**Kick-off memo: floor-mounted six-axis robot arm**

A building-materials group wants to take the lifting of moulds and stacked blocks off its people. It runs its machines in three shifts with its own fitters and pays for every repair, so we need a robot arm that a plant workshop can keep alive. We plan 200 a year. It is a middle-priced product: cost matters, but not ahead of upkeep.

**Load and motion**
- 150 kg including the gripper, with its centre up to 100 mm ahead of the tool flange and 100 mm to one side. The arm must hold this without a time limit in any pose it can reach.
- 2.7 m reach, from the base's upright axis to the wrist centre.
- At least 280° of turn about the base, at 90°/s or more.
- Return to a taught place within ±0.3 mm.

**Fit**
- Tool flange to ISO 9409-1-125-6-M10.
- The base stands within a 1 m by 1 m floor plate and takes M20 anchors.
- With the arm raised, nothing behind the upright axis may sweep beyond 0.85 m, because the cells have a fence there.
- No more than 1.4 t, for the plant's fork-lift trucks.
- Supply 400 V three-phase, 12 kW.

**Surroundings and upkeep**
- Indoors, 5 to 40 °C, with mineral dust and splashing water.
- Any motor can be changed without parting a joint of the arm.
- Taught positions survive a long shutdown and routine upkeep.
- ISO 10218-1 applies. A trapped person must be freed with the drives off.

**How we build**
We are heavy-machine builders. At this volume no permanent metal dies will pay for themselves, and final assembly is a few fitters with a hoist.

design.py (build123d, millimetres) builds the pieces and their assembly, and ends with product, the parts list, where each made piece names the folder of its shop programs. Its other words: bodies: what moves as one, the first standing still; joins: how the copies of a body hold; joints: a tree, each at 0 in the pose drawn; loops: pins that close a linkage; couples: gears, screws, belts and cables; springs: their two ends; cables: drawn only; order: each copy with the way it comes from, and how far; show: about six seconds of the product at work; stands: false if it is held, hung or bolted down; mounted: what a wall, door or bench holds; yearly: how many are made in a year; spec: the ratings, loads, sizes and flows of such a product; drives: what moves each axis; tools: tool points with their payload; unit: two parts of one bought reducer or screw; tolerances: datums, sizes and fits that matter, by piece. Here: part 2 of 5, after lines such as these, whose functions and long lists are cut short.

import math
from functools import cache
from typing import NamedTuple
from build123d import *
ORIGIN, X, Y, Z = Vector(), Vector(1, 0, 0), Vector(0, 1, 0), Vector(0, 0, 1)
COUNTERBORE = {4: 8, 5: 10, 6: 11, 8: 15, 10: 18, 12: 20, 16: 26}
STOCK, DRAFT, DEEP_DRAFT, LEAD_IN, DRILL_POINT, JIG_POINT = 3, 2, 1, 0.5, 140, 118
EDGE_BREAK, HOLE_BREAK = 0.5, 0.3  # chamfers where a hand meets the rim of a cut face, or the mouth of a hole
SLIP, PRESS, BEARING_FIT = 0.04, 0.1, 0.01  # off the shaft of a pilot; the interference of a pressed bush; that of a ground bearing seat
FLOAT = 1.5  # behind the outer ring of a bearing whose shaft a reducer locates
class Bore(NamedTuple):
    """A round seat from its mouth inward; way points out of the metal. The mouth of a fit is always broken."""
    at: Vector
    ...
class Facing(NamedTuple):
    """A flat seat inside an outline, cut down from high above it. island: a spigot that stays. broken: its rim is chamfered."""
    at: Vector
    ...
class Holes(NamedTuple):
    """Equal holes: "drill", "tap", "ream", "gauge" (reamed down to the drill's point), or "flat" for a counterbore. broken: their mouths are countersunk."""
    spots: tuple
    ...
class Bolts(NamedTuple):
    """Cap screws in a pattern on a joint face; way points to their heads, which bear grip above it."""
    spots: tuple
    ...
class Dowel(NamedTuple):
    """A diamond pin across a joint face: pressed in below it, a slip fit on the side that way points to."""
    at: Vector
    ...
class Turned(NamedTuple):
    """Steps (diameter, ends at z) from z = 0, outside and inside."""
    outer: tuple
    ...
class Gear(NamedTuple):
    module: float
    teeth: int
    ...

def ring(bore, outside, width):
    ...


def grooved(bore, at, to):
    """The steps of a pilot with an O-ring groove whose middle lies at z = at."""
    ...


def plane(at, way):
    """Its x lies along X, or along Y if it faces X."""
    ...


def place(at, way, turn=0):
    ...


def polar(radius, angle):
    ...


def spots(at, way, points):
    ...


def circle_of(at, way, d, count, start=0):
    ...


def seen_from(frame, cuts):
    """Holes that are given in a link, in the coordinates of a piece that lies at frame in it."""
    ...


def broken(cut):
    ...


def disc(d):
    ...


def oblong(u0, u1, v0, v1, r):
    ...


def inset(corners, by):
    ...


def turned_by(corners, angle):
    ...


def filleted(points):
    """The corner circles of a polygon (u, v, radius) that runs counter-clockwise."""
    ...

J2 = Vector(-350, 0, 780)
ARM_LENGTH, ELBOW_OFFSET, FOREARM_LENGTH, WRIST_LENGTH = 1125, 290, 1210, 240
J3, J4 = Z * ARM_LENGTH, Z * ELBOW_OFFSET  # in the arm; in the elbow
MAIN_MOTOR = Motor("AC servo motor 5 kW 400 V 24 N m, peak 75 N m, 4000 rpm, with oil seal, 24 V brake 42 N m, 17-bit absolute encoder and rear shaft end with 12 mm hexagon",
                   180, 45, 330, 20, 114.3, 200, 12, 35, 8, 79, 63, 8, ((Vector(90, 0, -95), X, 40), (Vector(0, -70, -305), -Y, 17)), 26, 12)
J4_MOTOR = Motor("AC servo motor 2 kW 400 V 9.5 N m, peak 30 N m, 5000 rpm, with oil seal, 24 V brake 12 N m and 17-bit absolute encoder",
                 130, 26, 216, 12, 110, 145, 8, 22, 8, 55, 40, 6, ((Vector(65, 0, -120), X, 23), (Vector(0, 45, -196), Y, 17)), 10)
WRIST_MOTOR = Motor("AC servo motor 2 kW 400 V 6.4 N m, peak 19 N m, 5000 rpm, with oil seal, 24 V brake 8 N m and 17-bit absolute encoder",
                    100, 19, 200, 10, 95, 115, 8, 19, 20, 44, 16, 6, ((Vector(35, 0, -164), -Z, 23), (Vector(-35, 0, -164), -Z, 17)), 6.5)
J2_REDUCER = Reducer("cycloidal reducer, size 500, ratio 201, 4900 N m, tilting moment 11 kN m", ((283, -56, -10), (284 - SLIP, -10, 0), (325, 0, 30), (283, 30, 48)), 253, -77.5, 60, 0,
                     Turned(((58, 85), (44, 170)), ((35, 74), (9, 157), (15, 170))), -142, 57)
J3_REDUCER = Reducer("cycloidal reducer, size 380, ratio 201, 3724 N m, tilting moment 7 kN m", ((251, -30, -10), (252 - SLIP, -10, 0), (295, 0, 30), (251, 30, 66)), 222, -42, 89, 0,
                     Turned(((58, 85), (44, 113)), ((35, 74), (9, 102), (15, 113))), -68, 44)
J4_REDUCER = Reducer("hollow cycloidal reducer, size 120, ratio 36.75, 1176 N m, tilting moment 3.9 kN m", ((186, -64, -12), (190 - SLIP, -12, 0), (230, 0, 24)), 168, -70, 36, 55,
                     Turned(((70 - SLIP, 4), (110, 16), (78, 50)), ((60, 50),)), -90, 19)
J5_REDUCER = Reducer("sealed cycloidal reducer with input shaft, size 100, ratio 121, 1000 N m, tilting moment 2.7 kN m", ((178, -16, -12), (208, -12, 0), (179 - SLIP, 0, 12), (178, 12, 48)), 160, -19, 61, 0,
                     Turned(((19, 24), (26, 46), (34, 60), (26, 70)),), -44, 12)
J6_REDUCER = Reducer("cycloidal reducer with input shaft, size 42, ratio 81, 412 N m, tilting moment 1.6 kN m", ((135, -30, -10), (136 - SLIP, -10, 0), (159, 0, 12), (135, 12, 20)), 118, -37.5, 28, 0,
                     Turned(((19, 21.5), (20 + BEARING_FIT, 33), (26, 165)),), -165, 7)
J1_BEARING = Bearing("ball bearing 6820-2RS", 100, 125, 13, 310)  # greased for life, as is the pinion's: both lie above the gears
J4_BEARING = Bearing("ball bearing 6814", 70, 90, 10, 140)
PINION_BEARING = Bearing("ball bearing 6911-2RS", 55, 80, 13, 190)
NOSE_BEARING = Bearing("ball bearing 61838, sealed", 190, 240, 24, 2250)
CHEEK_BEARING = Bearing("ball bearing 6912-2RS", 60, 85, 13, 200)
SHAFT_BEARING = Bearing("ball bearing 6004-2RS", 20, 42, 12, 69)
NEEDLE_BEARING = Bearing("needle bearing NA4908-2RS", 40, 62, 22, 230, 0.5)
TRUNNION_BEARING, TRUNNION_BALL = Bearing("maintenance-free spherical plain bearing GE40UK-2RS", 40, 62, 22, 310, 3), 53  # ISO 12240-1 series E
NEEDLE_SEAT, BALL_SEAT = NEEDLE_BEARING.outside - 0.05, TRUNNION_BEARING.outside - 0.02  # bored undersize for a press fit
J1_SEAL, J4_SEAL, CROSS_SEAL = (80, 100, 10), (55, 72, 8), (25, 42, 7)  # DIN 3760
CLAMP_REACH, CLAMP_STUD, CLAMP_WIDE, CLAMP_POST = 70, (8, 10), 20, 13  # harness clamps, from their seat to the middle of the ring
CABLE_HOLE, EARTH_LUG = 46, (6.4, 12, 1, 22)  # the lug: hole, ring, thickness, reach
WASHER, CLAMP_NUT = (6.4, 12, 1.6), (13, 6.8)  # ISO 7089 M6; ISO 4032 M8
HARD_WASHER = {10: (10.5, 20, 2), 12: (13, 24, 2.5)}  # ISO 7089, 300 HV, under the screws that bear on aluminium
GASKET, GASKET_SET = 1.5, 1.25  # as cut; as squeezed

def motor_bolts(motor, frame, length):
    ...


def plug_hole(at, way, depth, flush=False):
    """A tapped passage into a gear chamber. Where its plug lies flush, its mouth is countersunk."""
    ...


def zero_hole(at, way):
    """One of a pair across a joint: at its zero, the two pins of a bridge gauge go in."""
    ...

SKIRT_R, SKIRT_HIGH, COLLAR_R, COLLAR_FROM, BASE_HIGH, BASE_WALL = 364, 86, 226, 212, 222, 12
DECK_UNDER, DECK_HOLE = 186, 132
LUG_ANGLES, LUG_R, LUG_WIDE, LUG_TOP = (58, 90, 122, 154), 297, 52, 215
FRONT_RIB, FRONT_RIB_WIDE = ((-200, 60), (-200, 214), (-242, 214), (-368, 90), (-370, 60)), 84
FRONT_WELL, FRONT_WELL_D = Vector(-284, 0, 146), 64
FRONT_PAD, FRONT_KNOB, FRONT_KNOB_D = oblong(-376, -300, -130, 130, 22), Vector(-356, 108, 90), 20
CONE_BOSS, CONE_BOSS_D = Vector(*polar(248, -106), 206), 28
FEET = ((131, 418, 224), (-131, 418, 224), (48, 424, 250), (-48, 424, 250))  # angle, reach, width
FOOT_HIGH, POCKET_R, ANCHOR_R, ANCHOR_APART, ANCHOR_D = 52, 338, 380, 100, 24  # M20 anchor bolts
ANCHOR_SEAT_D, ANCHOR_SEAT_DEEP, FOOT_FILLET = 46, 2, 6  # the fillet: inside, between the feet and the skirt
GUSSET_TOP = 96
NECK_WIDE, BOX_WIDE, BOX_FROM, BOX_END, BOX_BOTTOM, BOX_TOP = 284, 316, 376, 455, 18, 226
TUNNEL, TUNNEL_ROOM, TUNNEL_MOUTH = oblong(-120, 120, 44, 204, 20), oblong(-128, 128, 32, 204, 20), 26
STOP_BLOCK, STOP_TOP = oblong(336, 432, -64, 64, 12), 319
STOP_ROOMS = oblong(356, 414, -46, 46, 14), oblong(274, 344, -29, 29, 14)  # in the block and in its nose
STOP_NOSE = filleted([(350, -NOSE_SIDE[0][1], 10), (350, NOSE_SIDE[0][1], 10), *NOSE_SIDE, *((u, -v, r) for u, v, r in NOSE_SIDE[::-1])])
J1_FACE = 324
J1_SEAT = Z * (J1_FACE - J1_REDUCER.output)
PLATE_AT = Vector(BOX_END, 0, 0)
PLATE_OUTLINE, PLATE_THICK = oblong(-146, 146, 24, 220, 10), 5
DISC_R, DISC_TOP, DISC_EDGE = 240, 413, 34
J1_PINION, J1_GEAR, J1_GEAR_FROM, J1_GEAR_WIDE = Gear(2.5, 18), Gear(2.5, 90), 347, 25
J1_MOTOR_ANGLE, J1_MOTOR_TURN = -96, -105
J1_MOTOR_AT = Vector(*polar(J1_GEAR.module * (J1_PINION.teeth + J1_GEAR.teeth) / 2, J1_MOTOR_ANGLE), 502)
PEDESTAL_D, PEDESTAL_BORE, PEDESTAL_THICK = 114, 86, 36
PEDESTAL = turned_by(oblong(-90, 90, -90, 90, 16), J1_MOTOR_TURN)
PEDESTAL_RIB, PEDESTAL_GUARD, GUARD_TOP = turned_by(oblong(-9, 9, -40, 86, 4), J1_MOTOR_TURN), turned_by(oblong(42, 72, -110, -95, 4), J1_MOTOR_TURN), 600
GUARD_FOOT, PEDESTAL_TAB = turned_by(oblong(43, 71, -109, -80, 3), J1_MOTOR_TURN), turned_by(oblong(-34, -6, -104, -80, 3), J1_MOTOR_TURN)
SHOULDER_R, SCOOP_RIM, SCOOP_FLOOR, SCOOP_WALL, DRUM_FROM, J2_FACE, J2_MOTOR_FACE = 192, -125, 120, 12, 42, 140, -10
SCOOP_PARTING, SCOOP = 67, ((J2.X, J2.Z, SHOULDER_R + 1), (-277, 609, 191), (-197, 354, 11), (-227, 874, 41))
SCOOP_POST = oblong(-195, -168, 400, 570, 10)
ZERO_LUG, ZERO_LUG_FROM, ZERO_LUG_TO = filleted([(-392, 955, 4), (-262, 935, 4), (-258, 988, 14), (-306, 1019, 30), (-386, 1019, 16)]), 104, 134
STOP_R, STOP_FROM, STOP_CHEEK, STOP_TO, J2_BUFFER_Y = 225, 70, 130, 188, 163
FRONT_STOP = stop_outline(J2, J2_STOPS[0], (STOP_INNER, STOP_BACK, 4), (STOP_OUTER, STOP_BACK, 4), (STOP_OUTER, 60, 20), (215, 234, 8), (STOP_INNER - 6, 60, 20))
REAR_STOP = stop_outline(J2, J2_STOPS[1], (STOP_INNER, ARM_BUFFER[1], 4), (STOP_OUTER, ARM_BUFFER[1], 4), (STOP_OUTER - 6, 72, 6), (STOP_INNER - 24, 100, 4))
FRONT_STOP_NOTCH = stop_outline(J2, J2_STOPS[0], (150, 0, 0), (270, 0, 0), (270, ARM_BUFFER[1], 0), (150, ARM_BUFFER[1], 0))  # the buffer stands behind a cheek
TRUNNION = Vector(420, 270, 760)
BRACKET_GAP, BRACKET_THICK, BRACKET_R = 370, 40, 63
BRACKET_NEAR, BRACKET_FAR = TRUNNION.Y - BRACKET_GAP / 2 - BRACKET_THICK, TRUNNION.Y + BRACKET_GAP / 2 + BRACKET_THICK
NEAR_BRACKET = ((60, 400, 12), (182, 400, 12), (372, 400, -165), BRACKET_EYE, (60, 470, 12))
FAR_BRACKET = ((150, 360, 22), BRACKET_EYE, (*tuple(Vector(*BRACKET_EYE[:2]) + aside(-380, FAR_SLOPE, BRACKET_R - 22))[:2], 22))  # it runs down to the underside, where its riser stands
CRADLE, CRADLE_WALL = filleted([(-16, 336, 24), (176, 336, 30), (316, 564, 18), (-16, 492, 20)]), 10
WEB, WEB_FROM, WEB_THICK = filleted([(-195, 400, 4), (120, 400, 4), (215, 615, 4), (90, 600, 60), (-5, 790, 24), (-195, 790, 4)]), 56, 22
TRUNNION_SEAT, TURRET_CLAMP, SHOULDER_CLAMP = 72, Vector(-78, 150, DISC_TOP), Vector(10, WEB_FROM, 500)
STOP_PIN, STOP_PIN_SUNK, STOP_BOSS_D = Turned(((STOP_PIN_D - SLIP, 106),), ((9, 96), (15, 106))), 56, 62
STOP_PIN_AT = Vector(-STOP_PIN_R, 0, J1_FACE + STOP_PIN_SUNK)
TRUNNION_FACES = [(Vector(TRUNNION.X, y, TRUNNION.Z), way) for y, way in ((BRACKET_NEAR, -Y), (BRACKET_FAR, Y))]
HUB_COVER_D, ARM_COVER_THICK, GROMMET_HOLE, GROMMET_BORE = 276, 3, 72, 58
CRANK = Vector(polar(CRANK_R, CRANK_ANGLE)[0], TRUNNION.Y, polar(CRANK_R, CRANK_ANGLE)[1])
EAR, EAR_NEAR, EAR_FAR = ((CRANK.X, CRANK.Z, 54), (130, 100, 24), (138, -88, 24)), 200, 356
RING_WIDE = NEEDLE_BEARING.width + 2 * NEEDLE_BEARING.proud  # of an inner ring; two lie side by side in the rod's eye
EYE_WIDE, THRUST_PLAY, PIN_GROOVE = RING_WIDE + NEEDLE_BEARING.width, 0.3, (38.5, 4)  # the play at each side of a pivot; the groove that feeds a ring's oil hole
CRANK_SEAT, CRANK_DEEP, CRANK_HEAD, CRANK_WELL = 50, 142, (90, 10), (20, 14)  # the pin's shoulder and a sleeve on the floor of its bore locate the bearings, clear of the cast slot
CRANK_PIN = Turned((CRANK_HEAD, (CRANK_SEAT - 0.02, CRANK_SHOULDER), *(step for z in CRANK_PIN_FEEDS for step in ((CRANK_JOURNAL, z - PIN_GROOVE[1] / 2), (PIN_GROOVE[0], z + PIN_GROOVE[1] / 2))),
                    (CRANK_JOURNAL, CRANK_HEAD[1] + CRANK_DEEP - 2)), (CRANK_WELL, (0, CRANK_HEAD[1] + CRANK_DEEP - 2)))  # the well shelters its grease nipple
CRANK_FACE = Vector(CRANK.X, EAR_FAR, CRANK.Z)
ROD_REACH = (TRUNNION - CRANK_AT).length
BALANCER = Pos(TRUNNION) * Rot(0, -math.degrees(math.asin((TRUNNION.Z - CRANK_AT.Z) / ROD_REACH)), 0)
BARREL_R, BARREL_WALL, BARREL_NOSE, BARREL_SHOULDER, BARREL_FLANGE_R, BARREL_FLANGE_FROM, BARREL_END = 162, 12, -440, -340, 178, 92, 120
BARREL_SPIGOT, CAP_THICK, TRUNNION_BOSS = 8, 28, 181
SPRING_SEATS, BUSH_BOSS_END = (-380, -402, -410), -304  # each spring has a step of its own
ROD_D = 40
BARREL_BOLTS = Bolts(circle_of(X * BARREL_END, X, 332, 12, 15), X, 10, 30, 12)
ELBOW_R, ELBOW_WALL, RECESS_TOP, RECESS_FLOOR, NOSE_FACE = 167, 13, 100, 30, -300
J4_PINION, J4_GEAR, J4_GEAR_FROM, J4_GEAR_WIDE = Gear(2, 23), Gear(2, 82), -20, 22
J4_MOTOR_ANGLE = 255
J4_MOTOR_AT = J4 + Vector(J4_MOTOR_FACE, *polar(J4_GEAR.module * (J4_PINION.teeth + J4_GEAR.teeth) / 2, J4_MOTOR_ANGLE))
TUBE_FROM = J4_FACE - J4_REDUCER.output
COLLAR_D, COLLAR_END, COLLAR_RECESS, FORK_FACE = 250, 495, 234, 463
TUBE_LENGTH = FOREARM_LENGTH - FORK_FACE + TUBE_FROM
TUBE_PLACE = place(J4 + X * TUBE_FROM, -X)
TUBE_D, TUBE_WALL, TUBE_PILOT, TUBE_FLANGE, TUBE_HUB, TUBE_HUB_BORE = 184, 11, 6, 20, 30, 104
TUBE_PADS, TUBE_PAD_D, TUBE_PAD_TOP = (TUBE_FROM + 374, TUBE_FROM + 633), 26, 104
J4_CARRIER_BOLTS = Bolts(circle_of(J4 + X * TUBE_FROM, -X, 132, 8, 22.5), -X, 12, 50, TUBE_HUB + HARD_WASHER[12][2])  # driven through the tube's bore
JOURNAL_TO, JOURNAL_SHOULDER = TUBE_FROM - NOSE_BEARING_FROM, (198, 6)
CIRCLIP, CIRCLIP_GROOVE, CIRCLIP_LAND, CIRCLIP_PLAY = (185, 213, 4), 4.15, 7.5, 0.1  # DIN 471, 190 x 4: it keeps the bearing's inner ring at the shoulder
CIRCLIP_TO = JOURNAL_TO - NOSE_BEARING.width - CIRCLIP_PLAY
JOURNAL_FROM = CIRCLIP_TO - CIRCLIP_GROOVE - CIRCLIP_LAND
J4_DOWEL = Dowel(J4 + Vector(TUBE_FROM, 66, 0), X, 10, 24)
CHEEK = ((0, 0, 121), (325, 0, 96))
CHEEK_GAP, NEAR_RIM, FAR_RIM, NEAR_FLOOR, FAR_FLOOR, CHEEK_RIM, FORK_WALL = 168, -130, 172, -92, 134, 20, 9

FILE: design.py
COVER, COVER_HIGH, COVER_WALL, COVER_RIM, COVER_EDGE = inset(CHEEK, 4), 22, 5, 16, 4.5
COVER_PARTING = COVER_HIGH - COVER_EDGE - 0.2
COVER_DIMPLE, FORK_STOP, FORK_STOP_TOP = (350, 0, 24), oblong(188, 226, -20, 20, 6), 120
FORK_RIB, FORK_RIB_TOP, FORK_DRAIN = oblong(216, 456, -13, 13, 4), 123, Vector(200, -66, -112)
COVER_SCREWS = [polar(110, 130), polar(110, -130), (130, 98), (130, -98), (335, 82), (335, -82)]
COVER_BOLTS = [Bolts(spots(Y * rim, way, COVER_SCREWS), way, 5, 25, 15 + GASKET_SET) for rim, way in ((NEAR_RIM, -Y), (FAR_RIM, Y))]
BELT_PITCH, BELT_WIDE, BELT_LINE, BELT_THICK, MOTOR_TEETH, DRIVEN_TEETH, J5_BELT, J6_BELT = 8, 20, 0.69, 2.4, 24, 32, 664, 880  # HTD 8M


def belt_centres(length):
    half = (length - BELT_PITCH * (MOTOR_TEETH + DRIVEN_TEETH) / 2) / 4
    return half + math.sqrt(half ** 2 - (BELT_PITCH * (DRIVEN_TEETH - MOTOR_TEETH) / math.pi) ** 2 / 8)


J5_MOTOR_PLACE, J6_MOTOR_PLACE = place(Vector(belt_centres(J5_BELT), FAR_FLOOR, 0), Y), place(Vector(belt_centres(J6_BELT), NEAR_FLOOR, 0), -Y)
WRIST_MOTOR_PLACES = (J5_MOTOR_PLACE, J6_MOTOR_PLACE)
MOTOR_OPENING = oblong(-55, 56, -53, 53, 11)
MOTOR_TURN = Rot(0, 0, 90)  # its sockets lie one above the other
PLUG_WINDOWS = [(oblong(190, 246, -58, 58, 16), NEAR_FLOOR, Y), (oblong(296, 366, -58, 58, 22), FAR_FLOOR, -Y)]  # each motor is plugged through the opposite cheek
MOTOR_PLATE, MOTOR_PLATE_THICK = ((42, -42, 10), (42, 42, 10), (-4, 62, 10), (-68, 62, 10), (-68, -62, 10), (-4, -62, 10)), 10
MOTOR_PLATE_SLOTS, SLOT_TRAVEL = [(u, v) for u in (-8, -64) for v in (-62, 62)], 3
MOTOR_PLATE_BOLTS = [Bolts(tuple((frame * Pos(u, v)).position for u, v in MOTOR_PLATE_SLOTS), Plane(frame).z_dir, 6, 20, MOTOR_PLATE_THICK + WASHER[2]) for frame in WRIST_MOTOR_PLACES]
J5_PLACE = place(Y * FAR_FLOOR, -Y)
J5_CASE_BOLTS = Bolts(circle_of(Y * FAR_FLOOR, Y, 194, 16, 11.25), Y, 8, 30, J5_REDUCER.flange[1])
CARRIER_SEAT, CARRIER_THICK, CARRIER_FLOAT = 108, 12, 0.4  # it finds the J5 axis before its screws are tightened
CARRIER_BOLTS = Bolts(circle_of(Y * NEAR_FLOOR, -Y, 124, 6), -Y, 6, 12, 4)
FORK_CIRCLE, FORK_LEAN = 204, 10  # the screws lean away from the tube, so that a straight nutrunner passes it and the elbow's nose
FORK_BOLTS = [Bolts((spot,), (X + (spot - X * FORK_FACE).normalized() * math.tan(math.radians(FORK_LEAN))).normalized(), 10, 45, TUBE_FLANGE + HARD_WASHER[10][2])
              for spot in circle_of(X * FORK_FACE, X, FORK_CIRCLE, 12, 15)]
FORK_DOWEL = Dowel(Vector(FORK_FACE, 106, 0), X, 10, 24)
FORK_BORE, FORK_FLOOR_THICK = 150, 12
FORK_CUTS = [
    broken(Facing(X * COLLAR_END, X, disc(COLLAR_D + 6))), Bore(X * COLLAR_END, X, COLLAR_RECESS, COLLAR_END - FORK_FACE), FORK_DOWEL.hole(),
    *(cut for (rim, floor, way), frame, cover, slots in zip(((FAR_RIM, FAR_FLOOR, Y), (NEAR_RIM, NEAR_FLOOR, -Y)), WRIST_MOTOR_PLACES, COVER_BOLTS[::-1], MOTOR_PLATE_BOLTS) for cut in (
        broken(Facing(Y * rim, way, inset(CHEEK, -4))), Facing(Y * floor, way, inset(CHEEK, CHEEK_RIM), abs(rim - floor)), cover.tapped(), slots.tapped(FORK_FLOOR_THICK + 4))),
    Bore(Y * FAR_RIM, Y, J5_REDUCER.flange[0] + 1, FAR_RIM - FAR_FLOOR, False), Bore(Y * FAR_FLOOR, Y, J5_REDUCER.pilot, FAR_FLOOR - CHEEK_GAP / 2 + 1), J5_CASE_BOLTS.tapped(),
    Bore(Y * NEAR_FLOOR, -Y, CARRIER_SEAT, -NEAR_FLOOR - CHEEK_GAP / 2 + 1), CARRIER_BOLTS.tapped(),
]
FORK_HOLES = [*(bolts.tapped() for bolts in FORK_BOLTS), zero_hole(Vector(0, NEAR_FLOOR, CHEEK[0][2]), Z), Holes((FORK_DRAIN,), -Z, 6, 16)]

J6_FACE, TILT_TOP, TILT_SIDE, NOSE_D, NOSE_FROM = -190, 104, 78, 180, -163
TILT_BOSSES = ((-Y, 150), (Y, J5_REDUCER.carrier + 16))
TILT_ROWS = ((NOSE_FROM - 6, 88, 75, 72), (-100, 104, 74, 48), (0, 124, 74, 30), (60, 121, 74, 30), (TILT_TOP - 4, 114, 72, 28))  # z, half length, half width, corner
J6_PLACE = place(Z * J6_FACE, -Z)
J5_SEAT = Y * (FAR_FLOOR - J5_REDUCER.output)
J5_CARRIER_BOLTS = Bolts(circle_of(J5_SEAT, Y, 102, 12, 15), Y, 10, 80, 66)
J5_SUNK = J5_REDUCER.output - J5_REDUCER.back - J5_CARRIER_BOLTS.grip
J5_DOWEL = Dowel(J5_SEAT + X * 51, Y, 8, 20)
J6_CASE_BOLTS = Bolts(circle_of(Z * J6_FACE, -Z, 147, 16, 11.25), -Z, 6, 25, J6_REDUCER.flange[1])
SLEEVE_FACE, SLEEVE_SEAT = Y * -70, 70
SLEEVE_BOLTS = Bolts(circle_of(SLEEVE_FACE, -Y, 88, 6), -Y, 6, 14, 4)
TILT_OPENING, TILT_COVER_D = 80, 112
TILT_COVER_BOLTS = Bolts(circle_of(Z * TILT_TOP, Z, 97, 4, 45), Z, 5, 12, 4)
TILT_CHAMBER, TILT_SHELF = oblong(-102, 102, -52, 50, 24), (-58, -42)
SHELF_WINDOW_D, SHELF_WINDOW_AT = 36, 66  # the mitre gears and the J6 reducer share their grease
NOSE_PAD = oblong(-10, 10, -NOSE_D / 2 - 3, -70, 3)
J6_BEARING_AT = Z * TILT_SHELF[0]
TILT_PLUGS = [(Vector(123, 0, 0), X), (Vector(103, 0, -100), X)]
TILT_CUTS = [
    broken(Facing(Z * J6_FACE, -Z, disc(NOSE_D + 6))), Bore(Z * J6_FACE, -Z, J6_REDUCER.pilot, 2 - J6_REDUCER.case[0][1]), J6_CASE_BOLTS.tapped(),
    Facing(J6_BEARING_AT, -Z, disc(66)), Bore(J6_BEARING_AT, -Z, SHAFT_BEARING.outside, SHAFT_BEARING.width + FLOAT),
    broken(Facing(Z * TILT_TOP, Z, disc(TILT_COVER_D + 12))), Bore(Z * TILT_TOP, Z, TILT_OPENING, 16), TILT_COVER_BOLTS.tapped(),
    *(Facing(way * TILT_SIDE, way, disc(d + 6)) for way, d in TILT_BOSSES), Bore(Y * TILT_SIDE, Y, J5_REDUCER.carrier, TILT_SIDE - J5_SEAT.Y), J5_CARRIER_BOLTS.tapped(), J5_DOWEL.hole(),
    Bore(Y * -TILT_SIDE, -Y, 106, TILT_SIDE + SLEEVE_FACE.Y, False), Bore(SLEEVE_FACE, -Y, SLEEVE_SEAT, 19), SLEEVE_BOLTS.tapped(),
]
TILT_HOLES = [*(cut for (at, way), depth in zip(TILT_PLUGS, (36, 50)) for cut in plug_hole(at, way, depth)),
              zero_hole(Vector(-124, -40, 0), -X), zero_hole(Vector(0, -NOSE_D / 2 - 3, J6_FACE + 10), -Y)]


TUBE_GLAND, SLEEVE_GLAND, TILT_COVER_GLAND = 20, 12, 4
J1_TUBE, J4_TUBE = Turned(((108, 8), *grooved(J1_SEAL[0], TUBE_GLAND, 206)), ((68, 206),)), Turned(((84, 6), *grooved(J4_SEAL[0], TUBE_GLAND, 198)), ((47, 198),))
J1_TUBE_PLACE, J4_TUBE_PLACE = place(J1_SEAT - Z * J1_TUBE.outer[0][1], Z), place(J4 + X * (TUBE_FROM - J4_TUBE.outer[0][1]), X)
J1_TUBE_BOLTS, J4_TUBE_BOLTS = (Bolts(circle_of(Z * tube.outer[0][1], -Z, d, 4, 45), -Z, 5, 16, tube.outer[0][1]) for tube, d in ((J1_TUBE, 95), (J4_TUBE, 70)))
J1_WHEEL = Turned(((J1_GEAR.tip, J1_GEAR_WIDE), (108, 32), (J1_BEARING.bore + BEARING_FIT, 45)), ((100, 5), (86, 45)))
J4_WHEEL = Turned(((J4_GEAR.tip, J4_GEAR_WIDE), (76, 36), (J4_BEARING.bore + BEARING_FIT, 46)), ((70, 5), (60, 46)))
J1_WHEEL_BOLTS, J4_WHEEL_BOLTS = Bolts(circle_of(ORIGIN, Z, 140, 6), Z, 8, 25, 16), Bolts(circle_of(ORIGIN, Z, 94, 6), Z, 6, 25, 15)
J1_WHEEL_PLACE, J4_WHEEL_PLACE = place(Z * J1_GEAR_FROM, Z, J1_MOTOR_ANGLE), place(J4 + X * J4_GEAR_FROM, X, J4_MOTOR_ANGLE)
J1_PINION_BLANK = Turned(((62, 81), (PINION_BEARING.bore + BEARING_FIT, 94), (36, 121), (J1_PINION.tip, 149)), ((MAIN_MOTOR.shaft + 0.02, 76), (9, 149)))
J4_PINION_BLANK = Turned(((36, 36), (J4_PINION.tip, 62)), ((J4_MOTOR.shaft + 0.02, 52), (6.6, 62)))
J1_ROTOR_PLACE = place(J1_MOTOR_AT, -Z, 180 - J1_MOTOR_ANGLE + 180 / J1_PINION.teeth)
J4_ROTOR_PLACE = place(J4_MOTOR_AT, -X, 180 - J4_MOTOR_ANGLE + 180 / J4_PINION.teeth)
J1_PINION_BOLT, J4_PINION_BOLT = (Bolts((Z * motor.shaft_length,), Z, motor.end_screw, length, motor.shoulder + blank.length - motor.shaft_length)
                                  for motor, blank, length in ((MAIN_MOTOR, J1_PINION_BLANK, 90), (J4_MOTOR, J4_PINION_BLANK, 25)))
J2_INPUT_BOLT, J3_INPUT_BOLT = (Bolts((Z * MAIN_MOTOR.shaft_length,), Z, MAIN_MOTOR.end_screw, length, MAIN_MOTOR.shoulder + sizes.input.inner[1][1] - MAIN_MOTOR.shaft_length)
                                for sizes, length in ((J2_REDUCER, 100), (J3_REDUCER, 45)))  # they draw the input gears against the motors' shoulders
END_THREAD, KEY_INSET = 16, 2

SMALL_SHAFT, PULLEY_WIDE, PULLEY_RIM, GROOVE_FROM = WRIST_MOTOR.shaft, 26, 10, 2.5
GROOVE_DEEP, GROOVE_R, TIP_R, TIP_ASIDE = 3.6, 2.65, 0.9, 3.6  # HTD 8M groove (ISO 13050 H8M); the tips' centres lie so far from its middle


def pulley_d(teeth):
    return round(teeth * BELT_PITCH / math.pi - 2 * BELT_LINE, 2)


def pulley_blank(teeth):
    return Turned(((round(pulley_d(teeth)) + PULLEY_RIM, 2), (pulley_d(teeth), PULLEY_WIDE)), ((SMALL_SHAFT + 0.02, PULLEY_WIDE),))


def groove(teeth):
    """The corner circles of the groove on +x: tip, bottom, tip."""
    r = pulley_d(teeth) / 2
    tip = math.sqrt((r - TIP_R) ** 2 - TIP_ASIDE ** 2)
    return (tip, -TIP_ASIDE, TIP_R), (r - GROOVE_DEEP + GROOVE_R, 0, -GROOVE_R), (tip, TIP_ASIDE, TIP_R)


def pulley_washer(teeth):
    return Turned(((SMALL_SHAFT - 0.1, 1.5), (round(pulley_d(teeth)) + PULLEY_RIM, 4.5)), ((6.6, 2.5), (COUNTERBORE[6], 4.5)))


PULLEY_UP = Pos(0, 0, WRIST_MOTOR.shoulder)
MOTOR_PULLEY_PLACES = [frame * PULLEY_UP for frame in WRIST_MOTOR_PLACES]
DRIVEN_PULLEY_PLACES = [place(Y * floor, way) * PULLEY_UP for floor, way in ((FAR_FLOOR, Y), (NEAR_FLOOR, -Y))]
PULLEY_BOLT = Bolts((Z * (WRIST_MOTOR.shaft_length - WRIST_MOTOR.shoulder),), Z, 6, 16, 3)
WRIST_MOTOR_BOLTS = motor_bolts(WRIST_MOTOR, Location(), 20)
MITRE, MITRE_FACE, MITRE_BACK, MITRE_FRONT, MITRE_HUB = Gear(2.5, 24, 0.2), 12, 44, 24, 34  # from the apex
MITRE_PLACES = (Plane(ORIGIN, X, -Y).location, place(ORIGIN, -Z, 180 / MITRE.teeth))
MITRE_WASHER, MITRE_SHIM = (6.6, 24, 4), (20, 28, 2)  # the shims (DIN 988) set the mesh; each screw clamps gear, shim and inner rings against a collar
MITRE_BOLT = Bolts((Z * (MITRE_FRONT + 1),), -Z, 6, 16, 1 + MITRE_WASHER[2])
CROSS_SHAFT = Turned(((SMALL_SHAFT, 21.5), (SHAFT_BEARING.bore + BEARING_FIT, 73), (CROSS_SEAL[0], 87), (SMALL_SHAFT, 111)))
BEARING_SPACER = ring(SHAFT_BEARING.bore + 0.1, 26, 28)
CROSS_SHAFT_PLACE = place(Y * -(MITRE_FRONT + 1), -Y)
SLEEVE = Turned((*grooved(SLEEVE_SEAT, SLEEVE_GLAND, 24), (104, 34), (66, 40), (CHEEK_BEARING.bore + BEARING_FIT, 53), (56, 61)),
                ((SHAFT_BEARING.outside, 12.2), (37, 40), (SHAFT_BEARING.outside, 61)))
SLEEVE_PLACE = place(Y * -(MITRE_BACK + MITRE_SHIM[2]), -Y)
CARRIER = Turned(((CARRIER_SEAT - CARRIER_FLOAT, 7), (138, 7 + CARRIER_THICK)), ((CHEEK_BEARING.outside, 14 + FLOAT), (78, 7 + CARRIER_THICK)))
CARRIER_PLACE = place(Y * (NEAR_FLOOR + CARRIER.outer[0][1]), -Y)
TILT_COVER = Turned((*grooved(TILT_OPENING, TILT_COVER_GLAND, 12), (TILT_COVER_D, 16)))
TILT_COVER_PLACE = place(Z * (TILT_TOP - TILT_COVER.outer[-2][1]), Z)

FLANGE = Turned(((200, 18), (160 - 0.03, 26)), ((J6_REDUCER.carrier, 4), (30, 18), (80, 26)))  # ISO 9409-1-125-6-M10
FLANGE_PLACE = place(Z * (FLANGE.length - WRIST_LENGTH), -Z)
FLANGE_BOLTS = Bolts(circle_of(Z * FLANGE.inner[0][1], Z, 100, 12, 15), Z, 8, 25, 13)
FLANGE_DOWEL = Dowel(Vector(28, 0, FLANGE.inner[0][1]), -Z, 6, 16)
FLANGE_CUTS = [FLANGE_BOLTS.passing(9), broken(FLANGE_BOLTS.sunk(9)), FLANGE_DOWEL.hole(), broken(Holes(circle_of(Z * FLANGE.length, Z, 125, 6, 30), Z, 10, 15, "tap")),
               broken(Holes((Vector(125 / 2, 0, FLANGE.length),), Z, 10, 10, "ream"))]
FLANGE_ZERO = zero_hole(Vector(0, FLANGE.outer[0][0] / 2, 9), Y)

ROD_THREAD, EYE_REACH, EYE_THREAD = (30, 1.5), 92, 36
EYE = ((0, 0, 43), (EYE_REACH - 6, -16, 6), (EYE_REACH - 6, 16, 6))
ROD = Turned(((ROD_THREAD[0], 44), (27.6, 48), (ROD_D - 0.05, 589), (27.6, 593), (ROD_THREAD[0], 629)))
EYE_PLACE = BALANCER * Plane(X * -ROD_REACH, X, -Y).location * Pos(0, 0, -EYE_WIDE / 2)
ROD_FROM = EYE_REACH - EYE_THREAD - ROD_REACH
EYE_CUTS = [Bore(Z * EYE_WIDE, Z, NEEDLE_SEAT, EYE_WIDE + 1), Holes((Vector(EYE_REACH, 0, EYE_WIDE / 2),), X, ROD_THREAD[0], EYE_THREAD + 3, "tap", ROD_THREAD[1])]
LOCK_NUT = (45, 7)  # KM6
SPRING_PLATE = Turned(((134, 24), (180, 30), (234, 36), (284, 56)), ((ROD_THREAD[0], 32), (76, 56)))  # screwed onto the rod; its steps centre the springs, its recess clears the cap's boss
SPRING_PLATE_FROM = ROD_FROM + ROD.outer[2][1]
SPRINGS = ((25, 288, 7, 750), (22, 226, 9, 720), (17, 172, 12.5, 775))  # wire, outside, active coils, free length: 20 kN at the dead centre, 37 kN at full stroke
SPRINGS_FITTED = [SPRING_PLATE_FROM + face - seat for (_, face), seat in zip(SPRING_PLATE.outer[2::-1], SPRING_SEATS)]
SPACER = ring(NEEDLE_BEARING.bore + PRESS, CRANK_SEAT + PRESS, CRANK_DEEP - EAR_FAR + CRANK.Y - RING_WIDE - THRUST_PLAY)  # its bore closes to size as it is pressed in
TRUNNION_SHOULDER = 16 + TRUNNION.Y - BRACKET_NEAR - TRUNNION_BOSS - TRUNNION_BEARING.proud - THRUST_PLAY  # it locates the bearing's inner ring
TRUNNION_PIN = Turned(((118.12, 16), (TRUNNION_SEAT - SLIP, TRUNNION_SHOULDER), (TRUNNION_BEARING.bore - 0.02, 84)))  # the cap is pressed onto its head
TRUNNION_CAP = Turned(((125, 19),), ((118, 16), (0, 19)))
TRUNNION_PIN_PLACES = [place(at + way * TRUNNION_PIN.outer[0][1], -way) for at, way in TRUNNION_FACES]
CRANK_PIN_PLACE = place(CRANK_FACE + Y * CRANK_PIN.outer[0][1], -Y)
CAP_ROOM, CAP_EDGE, CAP_PARTING = 16, 2.5, 25
# A press screw in the cap's boss pushes the rod out against the springs, to pin the balancer on or to take it off; a plug shuts the thread
JACK_BOSS_D, JACK_BOSS_FROM, JACK_PLUG = 68, 2, (20, 1.5, 10)
JACK_THREAD = broken(Holes((Z * CAP_THICK,), Z, JACK_PLUG[0], CAP_THICK - JACK_BOSS_FROM + 4, "tap", JACK_PLUG[1]))
CAP_BOLTS = BARREL_BOLTS._replace(spots=circle_of(ORIGIN, Z, 332, 12, 15), way=Z)
CAP_CUTS = [Facing(Z * -BARREL_SPIGOT, -Z, disc(312)), Facing(ORIGIN, -Z, disc(2 * BARREL_FLANGE_R + 8), BARREL_SPIGOT + STOCK, 306 - 2 * SLIP),
            CAP_BOLTS.passing(CAP_THICK - CAP_BOLTS.grip), broken(CAP_BOLTS.sunk(CAP_THICK - CAP_BOLTS.grip))]
COVER_CUTS = [broken(Facing(ORIGIN, -Z, inset(COVER, -3))), *(cut for bolts in [Bolts(spots(ORIGIN, Z, COVER_SCREWS), Z, 5, 25, 15)] for cut in (bolts.passing_from_joint(8), broken(bolts.sunk(COVER_HIGH - 15))))]
GASKET_PLACES = [place(Y * rim, way) for rim, way in ((NEAR_RIM, -Y), (FAR_RIM, Y))]
COVER_PLACES = [frame * Pos(0, 0, GASKET_SET) for frame in GASKET_PLACES]
TUBE_NECK, TUBE_RIM = TUBE_D + 6, COLLAR_RECESS - 2 * SLIP
TUBE_RELIEF = 31  # from the joint face to the end of the neck
# The back of the flange is a cone, square to the fork screws: its thickness at the neck and at the rim
FLANGE_BACK = [TUBE_FLANGE / math.cos(math.radians(FORK_LEAN)) - (d - FORK_CIRCLE) / 2 * math.tan(math.radians(FORK_LEAN)) for d in (TUBE_NECK, TUBE_RIM)]
TUBE_TURNED = [(r, TUBE_LENGTH + z) for r, z in ((0, 0), (TUBE_RIM / 2 - LEAD_IN, 0), (TUBE_RIM / 2, -LEAD_IN), (TUBE_RIM / 2, -FLANGE_BACK[1]), (TUBE_NECK / 2, -FLANGE_BACK[0]),
                                                 (TUBE_NECK / 2, -TUBE_RELIEF), (TUBE_RIM, -TUBE_RELIEF), (TUBE_RIM, 2 * STOCK), (0, 2 * STOCK))]
JOURNAL_D, JOURNAL_END = NOSE_BEARING.bore + 3 * BEARING_FIT, JOURNAL_TO + JOURNAL_SHOULDER[1]
JOURNAL_TURNED = [(JOURNAL_D / 2 - 1, JOURNAL_FROM - 7), (TUBE_RIM, JOURNAL_FROM - 7), (TUBE_RIM, JOURNAL_TO), (JOURNAL_D / 2, JOURNAL_TO),
                  (JOURNAL_D / 2, CIRCLIP_TO), (CIRCLIP[0] / 2, CIRCLIP_TO), (CIRCLIP[0] / 2, CIRCLIP_TO - CIRCLIP_GROOVE), (JOURNAL_D / 2, CIRCLIP_TO - CIRCLIP_GROOVE),
                  (JOURNAL_D / 2, JOURNAL_FROM), (JOURNAL_D / 2 - 1, JOURNAL_FROM - 1)]
TUBE_IN_WRIST = Pos(FOREARM_LENGTH, 0, -ELBOW_OFFSET) * TUBE_PLACE
TUBE_SEAT = [Facing(Z * -TUBE_PILOT, -Z, disc(TUBE_D + 6), STOCK + 2), Bore(Z * -TUBE_PILOT, -Z, J4_REDUCER.carrier, TUBE_PILOT)]
TUBE_CUTS = [*seen_from(TUBE_PLACE, [J4_CARRIER_BOLTS.passing_from_joint(), J4_DOWEL.hole()]), *seen_from(TUBE_IN_WRIST, [FORK_DOWEL.hole(1)])]
TUBE_CLAMP = Vector(0, -math.sqrt((TUBE_D / 2 - TUBE_WALL) ** 2 - (CLAMP_POST / 2) ** 2), TUBE_PADS[1])
TUBE_HOLES = [*(Holes((Vector(0, -TUBE_PAD_TOP, z),), -Y, 8, depth, "tap") for z, depth in zip(TUBE_PADS, (14, 27))),  # for the user's hose clamps; the front one also takes the harness clamp from inside
              zero_hole(Vector(-TUBE_D / 2, 0, TUBE_FROM - NOSE_FACE + 20), -X), *seen_from(TUBE_IN_WRIST, [bolts.passing() for bolts in FORK_BOLTS])]

# ---- Connector plate and board, seen from behind

PLATE_PLACE = place(PLATE_AT + X * GASKET_SET, X)
SOCKETS = ((-36, 128, 140), (-96, 142, 113))  # power, size 24B; signals, size 16B: middle and length of the flange
SOCKET_WIDE, SOCKET_THICK, SOCKET_PROUD, SOCKET_DEEP, SOCKET_WINDOW = 43, 5, 36, 18, (35, 28)  # the window: its width, and how much shorter than the flange it is


def socket_screws(length):
    return [(a * 16, b * (length / 2 - 5)) for a in (-1, 1) for b in (-1, 1)]


SOCKET_BOLTS = Bolts(spots(Z * PLATE_THICK, Z, [(u + a, v + b) for u, v, length in SOCKETS for a, b in socket_screws(length)]), Z, 4, 10, SOCKET_THICK)
BUTTONS, BUTTON_HOLE = [(10, 64 + 24 * k) for k in range(6)], 12.2  # brake release
GUARD_SLOT, GUARD_THICK = ((*BUTTONS[0], 10), (*BUTTONS[-1], 10)), 8  # a fence that stands higher than the buttons
GUARD = tuple((u, v + way * 8, 16) for (u, v, _), way in zip(GUARD_SLOT, (-1, 1)))
GUARD_SCREWS = [(u, v + way * 16.5) for (u, v, _), way in zip(GUARD_SLOT, (-1, 1))]
GUARD_BOLTS = Bolts(spots(Z * PLATE_THICK, Z, GUARD_SCREWS), Z, 4, 12, GUARD_THICK)

KEY_AT, KEY_THREAD, KEY_LONG, KEY_NUT = (-92, 64), (16, 1), 26, (24, 8)  # the buttons are dead unless this key is held over
BUTTON_THREAD, BUTTON_LONG, BUTTON_NUT, BUTTON_TAGS = (12, 0.75), 20, (18, 6), 5
BOARD_SIZE, BOARD_THICK, BOARD_AT, STANDOFF = (80, 116), 1.6, (72, 141), (4.2, 12)
BOARD_HOLES = [(a * (BOARD_SIZE[0] / 2 - 5), b * (BOARD_SIZE[1] / 2 - 5)) for a in (-1, 1) for b in (-1, 1)]
BUTTON_PLUGS, KEY_PLUG, SUPPLY_PLUG, BRAKE_PLUG = [(-30, 32 - 15 * k) for k in range(len(BUTTONS))], (-29, 47), (18, 44), (30, -6)  # on the board
CELL_PLUG, BATTERY_PLUG = (20, -42), (30, -42)
BUTTON_PITCH, KEY_PITCH, CELL_PITCH = 2.5, 2 * 3.96, 2  # between the leads in their plugs: JST XH, the outer ways of a three-way VH, and PH
# The encoders' cell is changed from outside, under a screw cap; it is of size AA (IEC R6)
HOLDER_AT, HOLDER_THREAD, HOLDER_NUT, HOLDER_CAP_THREAD, CELL = (72, 62), (20, 1.5), (30, 10), (17, 1), (14.5, 50.5)
HOLDER = Turned(((18, 35), (HOLDER_THREAD[0], 53), (28, 60)), ((0, 3), (CELL[0] + 0.5, 53.5), (HOLDER_CAP_THREAD[0], 60)))
HOLDER_CAP = Turned(((10, 0.5), (HOLDER_CAP_THREAD[0], 6.5), (24, 14.5)))
HOLDER_LONG = HOLDER.outer[1][1]
BOARD_PLACE = PLATE_PLACE * place(Vector(*BOARD_AT, PLATE_THICK - STANDOFF[1]), -Z)
HOLDER_PLACE = PLATE_PLACE * Pos(*HOLDER_AT, PLATE_THICK - HOLDER_LONG)
BOARD_BOLTS = Bolts(spots(ORIGIN, Z, BOARD_HOLES), Z, 3, 8, BOARD_THICK)
GROMMET = Turned(((GROMMET_HOLE + 4, 3), (GROMMET_HOLE, 3 + ARM_COVER_THICK), (GROMMET_HOLE + 10, 10)), ((GROMMET_BORE, 10),))
CABLE_BUSH = ring(38, CABLE_HOLE + 2, 14)
LINER_WALL, LINER_LONG, LINER_LIP = 3, 30, 6  # in the mouths of the cable tubes

# ---- Sketches and features


def tangents(corners):
    """For each circle (u, v, r) of a counter-clockwise outline, the outward angles where it begins and ends; r < 0 is hollow."""
    leaving = [math.atan2(b[1] - a[1], b[0] - a[0]) - math.acos(round((a[2] - b[2]) / math.dist(a[:2], b[:2]), 11)) for a, b in zip(corners, corners[1:] + corners[:1])]
    return list(zip(leaving[-1:] + leaving[:-1], leaving))


def on_corner(corner, angle):
    return corner[0] + corner[2] * math.cos(angle), corner[1] + corner[2] * math.sin(angle)


def sweep_of(corner, begin, end):
    return (end - begin) % math.tau if corner[2] >= 0 else -((begin - end) % math.tau)


def outline(corners):
    """Arcs on the corner circles, joined by their tangents."""
    if len(corners) == 1:
        return Wire.make_circle(corners[0][2], Plane((*corners[0][:2], 0)))
    edges, angles = [], tangents(corners)
    for corner, following, (begin, end) in zip(corners, corners[1:] + corners[:1], angles):
        if corner[2]:
            edges.append(Edge.make_three_point_arc(*(on_corner(corner, begin + sweep_of(corner, begin, end) * t) for t in (0, 0.5, 1))))
        if math.dist(on_corner(corner, end), on_corner(following, end)) > 1e-6:
            edges.append(Edge.make_line(on_corner(corner, end), on_corner(following, end)))
    return Wire(edges)


def sketch(corners, on=Plane.XY):
    return on * Face(outline(corners))


def slab(on, corners, high, draft=DRAFT, edge=0):
    """An outline drawn out with draft, its far edge rounded."""
    far = inset(corners, high * math.tan(math.radians(draft)))
    with BuildPart() as body:
        if draft:
            loft([sketch(corners, on), sketch(far, on.offset(high))], ruled=True)
        else:
            extrude(sketch(corners, on), high, dir=on.z_dir)
        if edge:
            fillet(body.faces().sort_by(Axis(on.origin, on.z_dir))[-1].edges(), edge)
    return body.part


def spun(points, at=ORIGIN, way=Z):
    """The half section (radius, height[, corner radius]) revolved about way."""
    return Solid.revolve(sketch(filleted([(*point, 0)[:3] for point in points]), Plane.XZ), 360, Axis.Z).moved(place(at, way))


def revolved(points):
    with BuildPart() as piece:
        revolve(sketch(filleted([(*point, 0)[:3] for point in points]), Plane.XZ), Axis.Z)
    return piece.part


def rod(at, way, d, length):
    return Solid.make_cylinder(d / 2, length, plane(at, way))


def flowing(rows, section, count):
    """A loft through section(row), at even steps on curves that pass through the rows and never overshoot them."""
    steps = [b[0] - a[0] for a, b in zip(rows, rows[1:])]
    rates = [[(v - u) / h for u, v in zip(a, b)] for a, b, h in zip(rows, rows[1:], steps)]
    slopes = [rates[0], *([2 * p * q / (p + q) if p * q > 0 else 0 for p, q in zip(a, b)] for a, b in zip(rates, rates[1:])), rates[-1]]
    wires = []
    for i in range(count):
        s = rows[0][0] + sum(steps) * i / (count - 1)
        k = max(k for k in range(len(steps)) if rows[k][0] <= s)
        t, h = (s - rows[k][0]) / steps[k], steps[k]
        wires.append(section(*((1 + 2 * t) * (1 - t) ** 2 * a + t * (1 - t) ** 2 * h * p + t * t * (3 - 2 * t) * b + t * t * (t - 1) * h * q
                               for a, b, p, q in zip(rows[k], rows[k + 1], slopes[k], slopes[k + 1]))))
    return Solid.make_loft(wires)


def is_groove(steps, k, way=1):
    return 0 < k < len(steps) - 1 and way * steps[k - 1][0] > way * steps[k][0] < way * steps[k + 1][0]


def stepped(steps, way=1, edge=LEAD_IN):
    """The line (radius, z) along turned steps, with each standing corner chamfered; way is 1 outside and -1 in a bore."""
    points, z = [], 0
    for k, (d, to) in enumerate(steps):
        r = d / 2
        proud = [d > 15 and (j in (-1, len(steps)) or way * (d - steps[j][0]) > 2.2 * edge and not is_groove(steps, j, way)) for j in (k - 1, k + 1)]
        points += [(r - way * edge, z), (r, z + edge)] if proud[0] else [(r, z)]
        points += [(r, to - edge), (r - way * edge, to)] if proud[1] else [(r, to)]
        z = to
    return points


def half_section(sizes, start=0):
    points = stepped(sizes.outer) + stepped(sizes.inner or ((0, sizes.length),), -1)[::-1]
    return Face(Wire.make_polygon([(r, 0, start + z) for r, z in points]))


def cutter(cut):
    """The solids that a bore, a facing or a set of holes takes away."""
    if isinstance(cut, Facing):
        face = Face(outline(cut.corners), [outline(disc(cut.island))] if cut.island else [])
        return [Solid.extrude(plane(cut.at, cut.way) * face, cut.way * cut.high)]
    r = cut.d / 2
    if isinstance(cut, Bore):
        mouth = [(r, -LEAD_IN), (r + LEAD_IN, 0), (0, 0)] if cut.fit or cut.broken else [(r, 0), (0, 0)]
        return [spun([(0, -cut.depth), (r, -cut.depth), *mouth], cut.at, cut.way)]
    core, deep = cut.core
    point = 0 if cut.kind == "flat" or core > 25 else core / 2 / math.tan(math.radians(cut.point / 2))
    wall = [(core / 2, -cut.depth)] * (deep > cut.depth) + [(r, -cut.depth)] * (core < cut.d)
    mouth = [(r, -HOLE_BREAK), (r + HOLE_BREAK + 1, 1)] if cut.broken else [(r, 1)]
    return [spun([(0, -deep - point), (core / 2, -deep), *wall, *mouth, (0, 1)], spot, cut.way) for spot in cut.spots]


def machine(cuts):
    """Takes the cuts out of the part that is being built."""
    for kinds in ((Facing, Bore), Holes):
        if solids := [solid for cut in cuts if isinstance(cut, kinds) for solid in cutter(cut)]:
            add(solids, mode=Mode.SUBTRACT)


def faced(piece, cut):
    """The faces that a facing leaves."""
    return [face for face in piece.faces().filter_by(GeomType.PLANE) if face.normal_at().dot(cut.way) > 0.9999 and abs((face.center() - cut.at).dot(cut.way)) < 0.01]


def standing_edges(piece, cut):
    """The edges at which the metal falls steeply away from those faces."""
    faces = faced(piece, cut)
    edges = {edge for face in faces for edge in face.edges()}
    return [edge for wall in piece.faces() for edge in wall.edges()
            if edge in edges and abs(wall.normal_at(edge @ 0.5).dot(cut.way)) < 0.5 and not piece.is_inside(edge @ 0.5 + (cut.way - wall.normal_at(edge @ 0.5)) * 0.2)]


def thread(male, d, pitch, start, end, way=Z, at=ORIGIN):
    return {"male": male, "d": d, "pitch": pitch, "from": list(at + way * start), "to": list(at + way * end)}


def threads(cuts):
    return [thread(False, cut.d, cut.lead, 0, -cut.depth, cut.way, spot) for cut in cuts if isinstance(cut, Holes) and cut.kind == "tap" for spot in cut.spots]


def turned(sizes, cuts=()):
    with BuildPart() as piece:
        revolve(half_section(sizes), Axis.Z)
        machine(cuts)
    return piece.part


def machined(casting, cuts):
    with BuildPart() as piece:
        add(casting)
        machine([cut for cut in cuts if not isinstance(cut, Holes)])
        for cut in cuts:
            if isinstance(cut, Facing) and cut.broken:
                chamfer(standing_edges(piece.part, cut), EDGE_BREAK)
        machine([cut for cut in cuts if isinstance(cut, Holes)])
    return piece.part


def plate(corners, thickness, holes=(), windows=()):
    """Flat sheet with round holes (u, v, d) and windows."""
    with BuildPart() as piece:
        with BuildSketch():
            add(sketch(corners))
            for u, v, d in holes:
                with Locations((u, v)):
                    Circle(d / 2, mode=Mode.SUBTRACT)
            for window in windows:
                add(sketch(window), mode=Mode.SUBTRACT)
        extrude(amount=thickness)
    return piece.part


# ---- Castings: the skin, the rooms that cores leave in it, and the piece as machined


def across(y):
    """The side view (x, z) at y, facing the viewer."""
    return Plane.XZ.offset(-y)


def between(corners, near, far, draft=0, edge=0):
    """A side outline from far to near, narrowing toward near."""
    return slab(across(far), corners, far - near, draft, edge) if far > near else mirror_y(slab(across(-far), corners, near - far, draft, edge))


def mirror_y(shape):
    return shape.mirror(Plane.XZ)


def sector(inner, outer, begin, end, r, centre=(0, 0)):
    """An arc-shaped lug with rounded corners."""
    corner = lambda radius, angle, way: (*polar(radius, angle + way * math.degrees(math.asin(r / radius))), r)
    corners = (corner(outer - r, begin, 1), (0, 0, outer), corner(outer - r, end, -1), corner(inner + r, end, -1), (0, 0, -inner), corner(inner + r, begin, 1))
    return tuple((u + centre[0], v + centre[1], radius) for u, v, radius in corners)


def foot(angle, inner, outer, wide, r):
    return turned_by(oblong(inner, outer, -wide / 2, wide / 2, r), angle)


@cache
def base_skin():
    floor = Plane.XY.offset(-STOCK)
    with BuildPart() as skin:
        add(spun([(0, -STOCK), (SKIRT_R, -STOCK), (SKIRT_R - 3, SKIRT_HIGH, 40), (COLLAR_R + 1, COLLAR_FROM, 6), (COLLAR_R, BASE_HIGH + STOCK), (0, BASE_HIGH + STOCK)]))
        add([slab(Plane.XY.offset(SKIRT_HIGH), foot(side * angle, 200, LUG_R + 2, LUG_WIDE + 6, 12), LUG_TOP - SKIRT_HIGH, edge=4) for angle in LUG_ANGLES for side in (-1, 1)])
        add(slab(floor, FRONT_PAD, SKIRT_HIGH + STOCK - 8, edge=8))
        add([slab(plane(at - Z * 30, Z), disc(d), 30, edge=4) for at, d in ((FRONT_KNOB, FRONT_KNOB_D), (FRONT_KNOB - Y * 2 * FRONT_KNOB.Y, FRONT_KNOB_D), (CONE_BOSS, CONE_BOSS_D))])
        rib = between(filleted([(*point, 0) for point in FRONT_RIB]), -FRONT_RIB_WIDE, FRONT_RIB_WIDE)
        add(rib & slab(floor, oblong(-420, -150, -FRONT_RIB_WIDE / 2 - 5, FRONT_RIB_WIDE / 2 + 5, 12), BASE_HIGH + STOCK))
        add(slab(plane(FRONT_WELL, Z), disc(FRONT_WELL_D), BASE_HIGH - FRONT_WELL.Z, -DRAFT), mode=Mode.SUBTRACT)
        for angle, reach, wide in FEET:
            add(slab(floor, foot(angle, 300, reach - 3, wide - 6, 34), GUSSET_TOP + STOCK) & spun([(0, FOOT_HIGH), (reach, FOOT_HIGH), (SKIRT_R - 22, GUSSET_TOP), (0, GUSSET_TOP)]))
            add(slab(Plane.XY.offset(FOOT_HIGH + ANCHOR_SEAT_DEEP), foot(angle, POCKET_R, 520, wide - 36, 26), 120, -DRAFT), mode=Mode.SUBTRACT)
            add(slab(floor, foot(angle, 300, reach, wide, 34), FOOT_HIGH + STOCK + ANCHOR_SEAT_DEEP, edge=4))
        add(slab(floor, oblong(150, BOX_FROM + 20, -NECK_WIDE / 2 - 4, NECK_WIDE / 2 + 4, 14), BOX_TOP + STOCK - 5, edge=6))
        add(slab(Plane.XY.offset(BOX_BOTTOM), oblong(BOX_FROM - 4, BOX_END + 30, -BOX_WIDE / 2 - 4, BOX_WIDE / 2 + 4, 14), BOX_TOP - BOX_BOTTOM, edge=6))
        split(bisect_by=Plane.YZ.offset(BOX_END + STOCK), keep=Keep.BOTTOM)
        add(slab(Plane.XY.offset(BOX_TOP - 10), STOP_BLOCK, STOP_TOP - BOX_TOP + 10, edge=5))
        add(slab(Plane.XY.offset(COLLAR_FROM), STOP_NOSE, STOP_TOP - COLLAR_FROM - 2, edge=3))
    return skin.part


@cache
def base_room():
    inside = SKIRT_R - BASE_WALL
    with BuildPart() as room:
        add(spun([(0, -40), (inside, -40), (inside - 3, SKIRT_HIGH - 6, 26), (COLLAR_R + 7, DECK_UNDER + 2, 16), (152, DECK_UNDER + 2), (148, DECK_UNDER - STOCK), (DECK_HOLE / 2, DECK_UNDER - STOCK),
                  (DECK_HOLE / 2, BASE_HIGH + 30), (0, BASE_HIGH + 30)]))
        add([slab(Plane.XY.offset(-50), foot(angle, POCKET_R - BASE_WALL, 520, wide - 6, 40), 250, 0) for angle, _, wide in FEET], mode=Mode.SUBTRACT)
        fillet(room.edges().filter_by(GeomType.BSPLINE).filter_by_position(Axis.Z, 0, FOOT_HIGH), FOOT_FILLET)
        add(slab(plane(FRONT_WELL - Z * BASE_WALL, Z), disc(FRONT_WELL_D + 2 * BASE_WALL), 80, -DRAFT), mode=Mode.SUBTRACT)
        extrude(sketch(TUNNEL, Plane.YZ.offset(BOX_FROM)), BOX_END + 74 - BOX_FROM, dir=X)
        extrude(sketch(TUNNEL_ROOM, Plane.YZ.offset(COLLAR_R + 14)), BOX_END - TUNNEL_MOUTH - COLLAR_R - 14, dir=X)
        add([slab(Plane.XY.offset(DECK_UNDER), corners, STOP_TOP - BASE_WALL - 2 - DECK_UNDER, edge=8) for corners in STOP_ROOMS])
    return room.part


@cache
def turret_skin():
    with BuildPart() as skin:
        add(spun([(0, J1_FACE - STOCK), (DISC_R + 1, J1_FACE - STOCK), (DISC_R - 1, DISC_TOP, DISC_EDGE), (0, DISC_TOP)]))
        add([between(SCOOP, end, SCOOP_PARTING, DEEP_DRAFT, edge) for end, edge in ((SCOOP_RIM, 4), (J2_FACE - 2, 0))])
        add(between(SCOOP_POST, SCOOP_RIM + 4, SCOOP_RIM + 40, 0, 4))
        add(Solid.make_cylinder(SHOULDER_R - 1, J2_FACE + STOCK - DRUM_FROM - 2, Plane(J2 + Y * (DRUM_FROM + 2), -Z, Y)))
        add(between(ZERO_LUG, ZERO_LUG_FROM, ZERO_LUG_TO, 0, 3))
        for stop in (between(FRONT_STOP, STOP_FROM, STOP_TO) - between(FRONT_STOP_NOTCH, STOP_CHEEK, STOP_TO + 1), between(REAR_STOP, STOP_FROM, STOP_TO)):
            add(stop - rod(J2 + Y * (J2_FACE - 2), Y, 2 * SHOULDER_R + 10, 60))
        add(rod(STOP_PIN_AT - Z * (STOP_PIN_SUNK + STOCK), Z, STOP_BOSS_D, 86))
        add(rod(Vector(J1_MOTOR_AT.X, J1_MOTOR_AT.Y, DISC_TOP - 10), Z, PEDESTAL_D, J1_MOTOR_AT.Z - DISC_TOP))
        add(slab(plane(J1_MOTOR_AT - Z * PEDESTAL_THICK, Z), PEDESTAL, PEDESTAL_THICK + STOCK, 0))
        under_motor = lambda z: plane(Vector(J1_MOTOR_AT.X, J1_MOTOR_AT.Y, z), Z)
        add(slab(under_motor(DISC_TOP - 10), PEDESTAL_RIB, J1_MOTOR_AT.Z - DISC_TOP - 10, 0))
        add([slab(under_motor(J1_MOTOR_AT.Z - PEDESTAL_THICK + 2), corners, PEDESTAL_THICK - 6, 0) for corners in (GUARD_FOOT, PEDESTAL_TAB)])
        add(slab(under_motor(J1_MOTOR_AT.Z - PEDESTAL_THICK), PEDESTAL_GUARD, GUARD_TOP - J1_MOTOR_AT.Z + PEDESTAL_THICK, 0, 3))
        add(between(WEB, WEB_FROM, WEB_FROM + WEB_THICK))
        add(between(NEAR_BRACKET, BRACKET_NEAR + 2, BRACKET_NEAR + BRACKET_THICK, DRAFT, 8))
        add(between(FAR_BRACKET, BRACKET_FAR - 2, BRACKET_FAR - BRACKET_THICK, DRAFT, 8))
        add([rod(at - way * 20, way, 2 * BRACKET_R - 4, 20 + STOCK) for at, way in TRUNNION_FACES])
        add(between(CRADLE, BRACKET_NEAR + BRACKET_THICK - CRADLE_WALL, BRACKET_FAR - BRACKET_THICK + CRADLE_WALL + 2))
    return skin.part
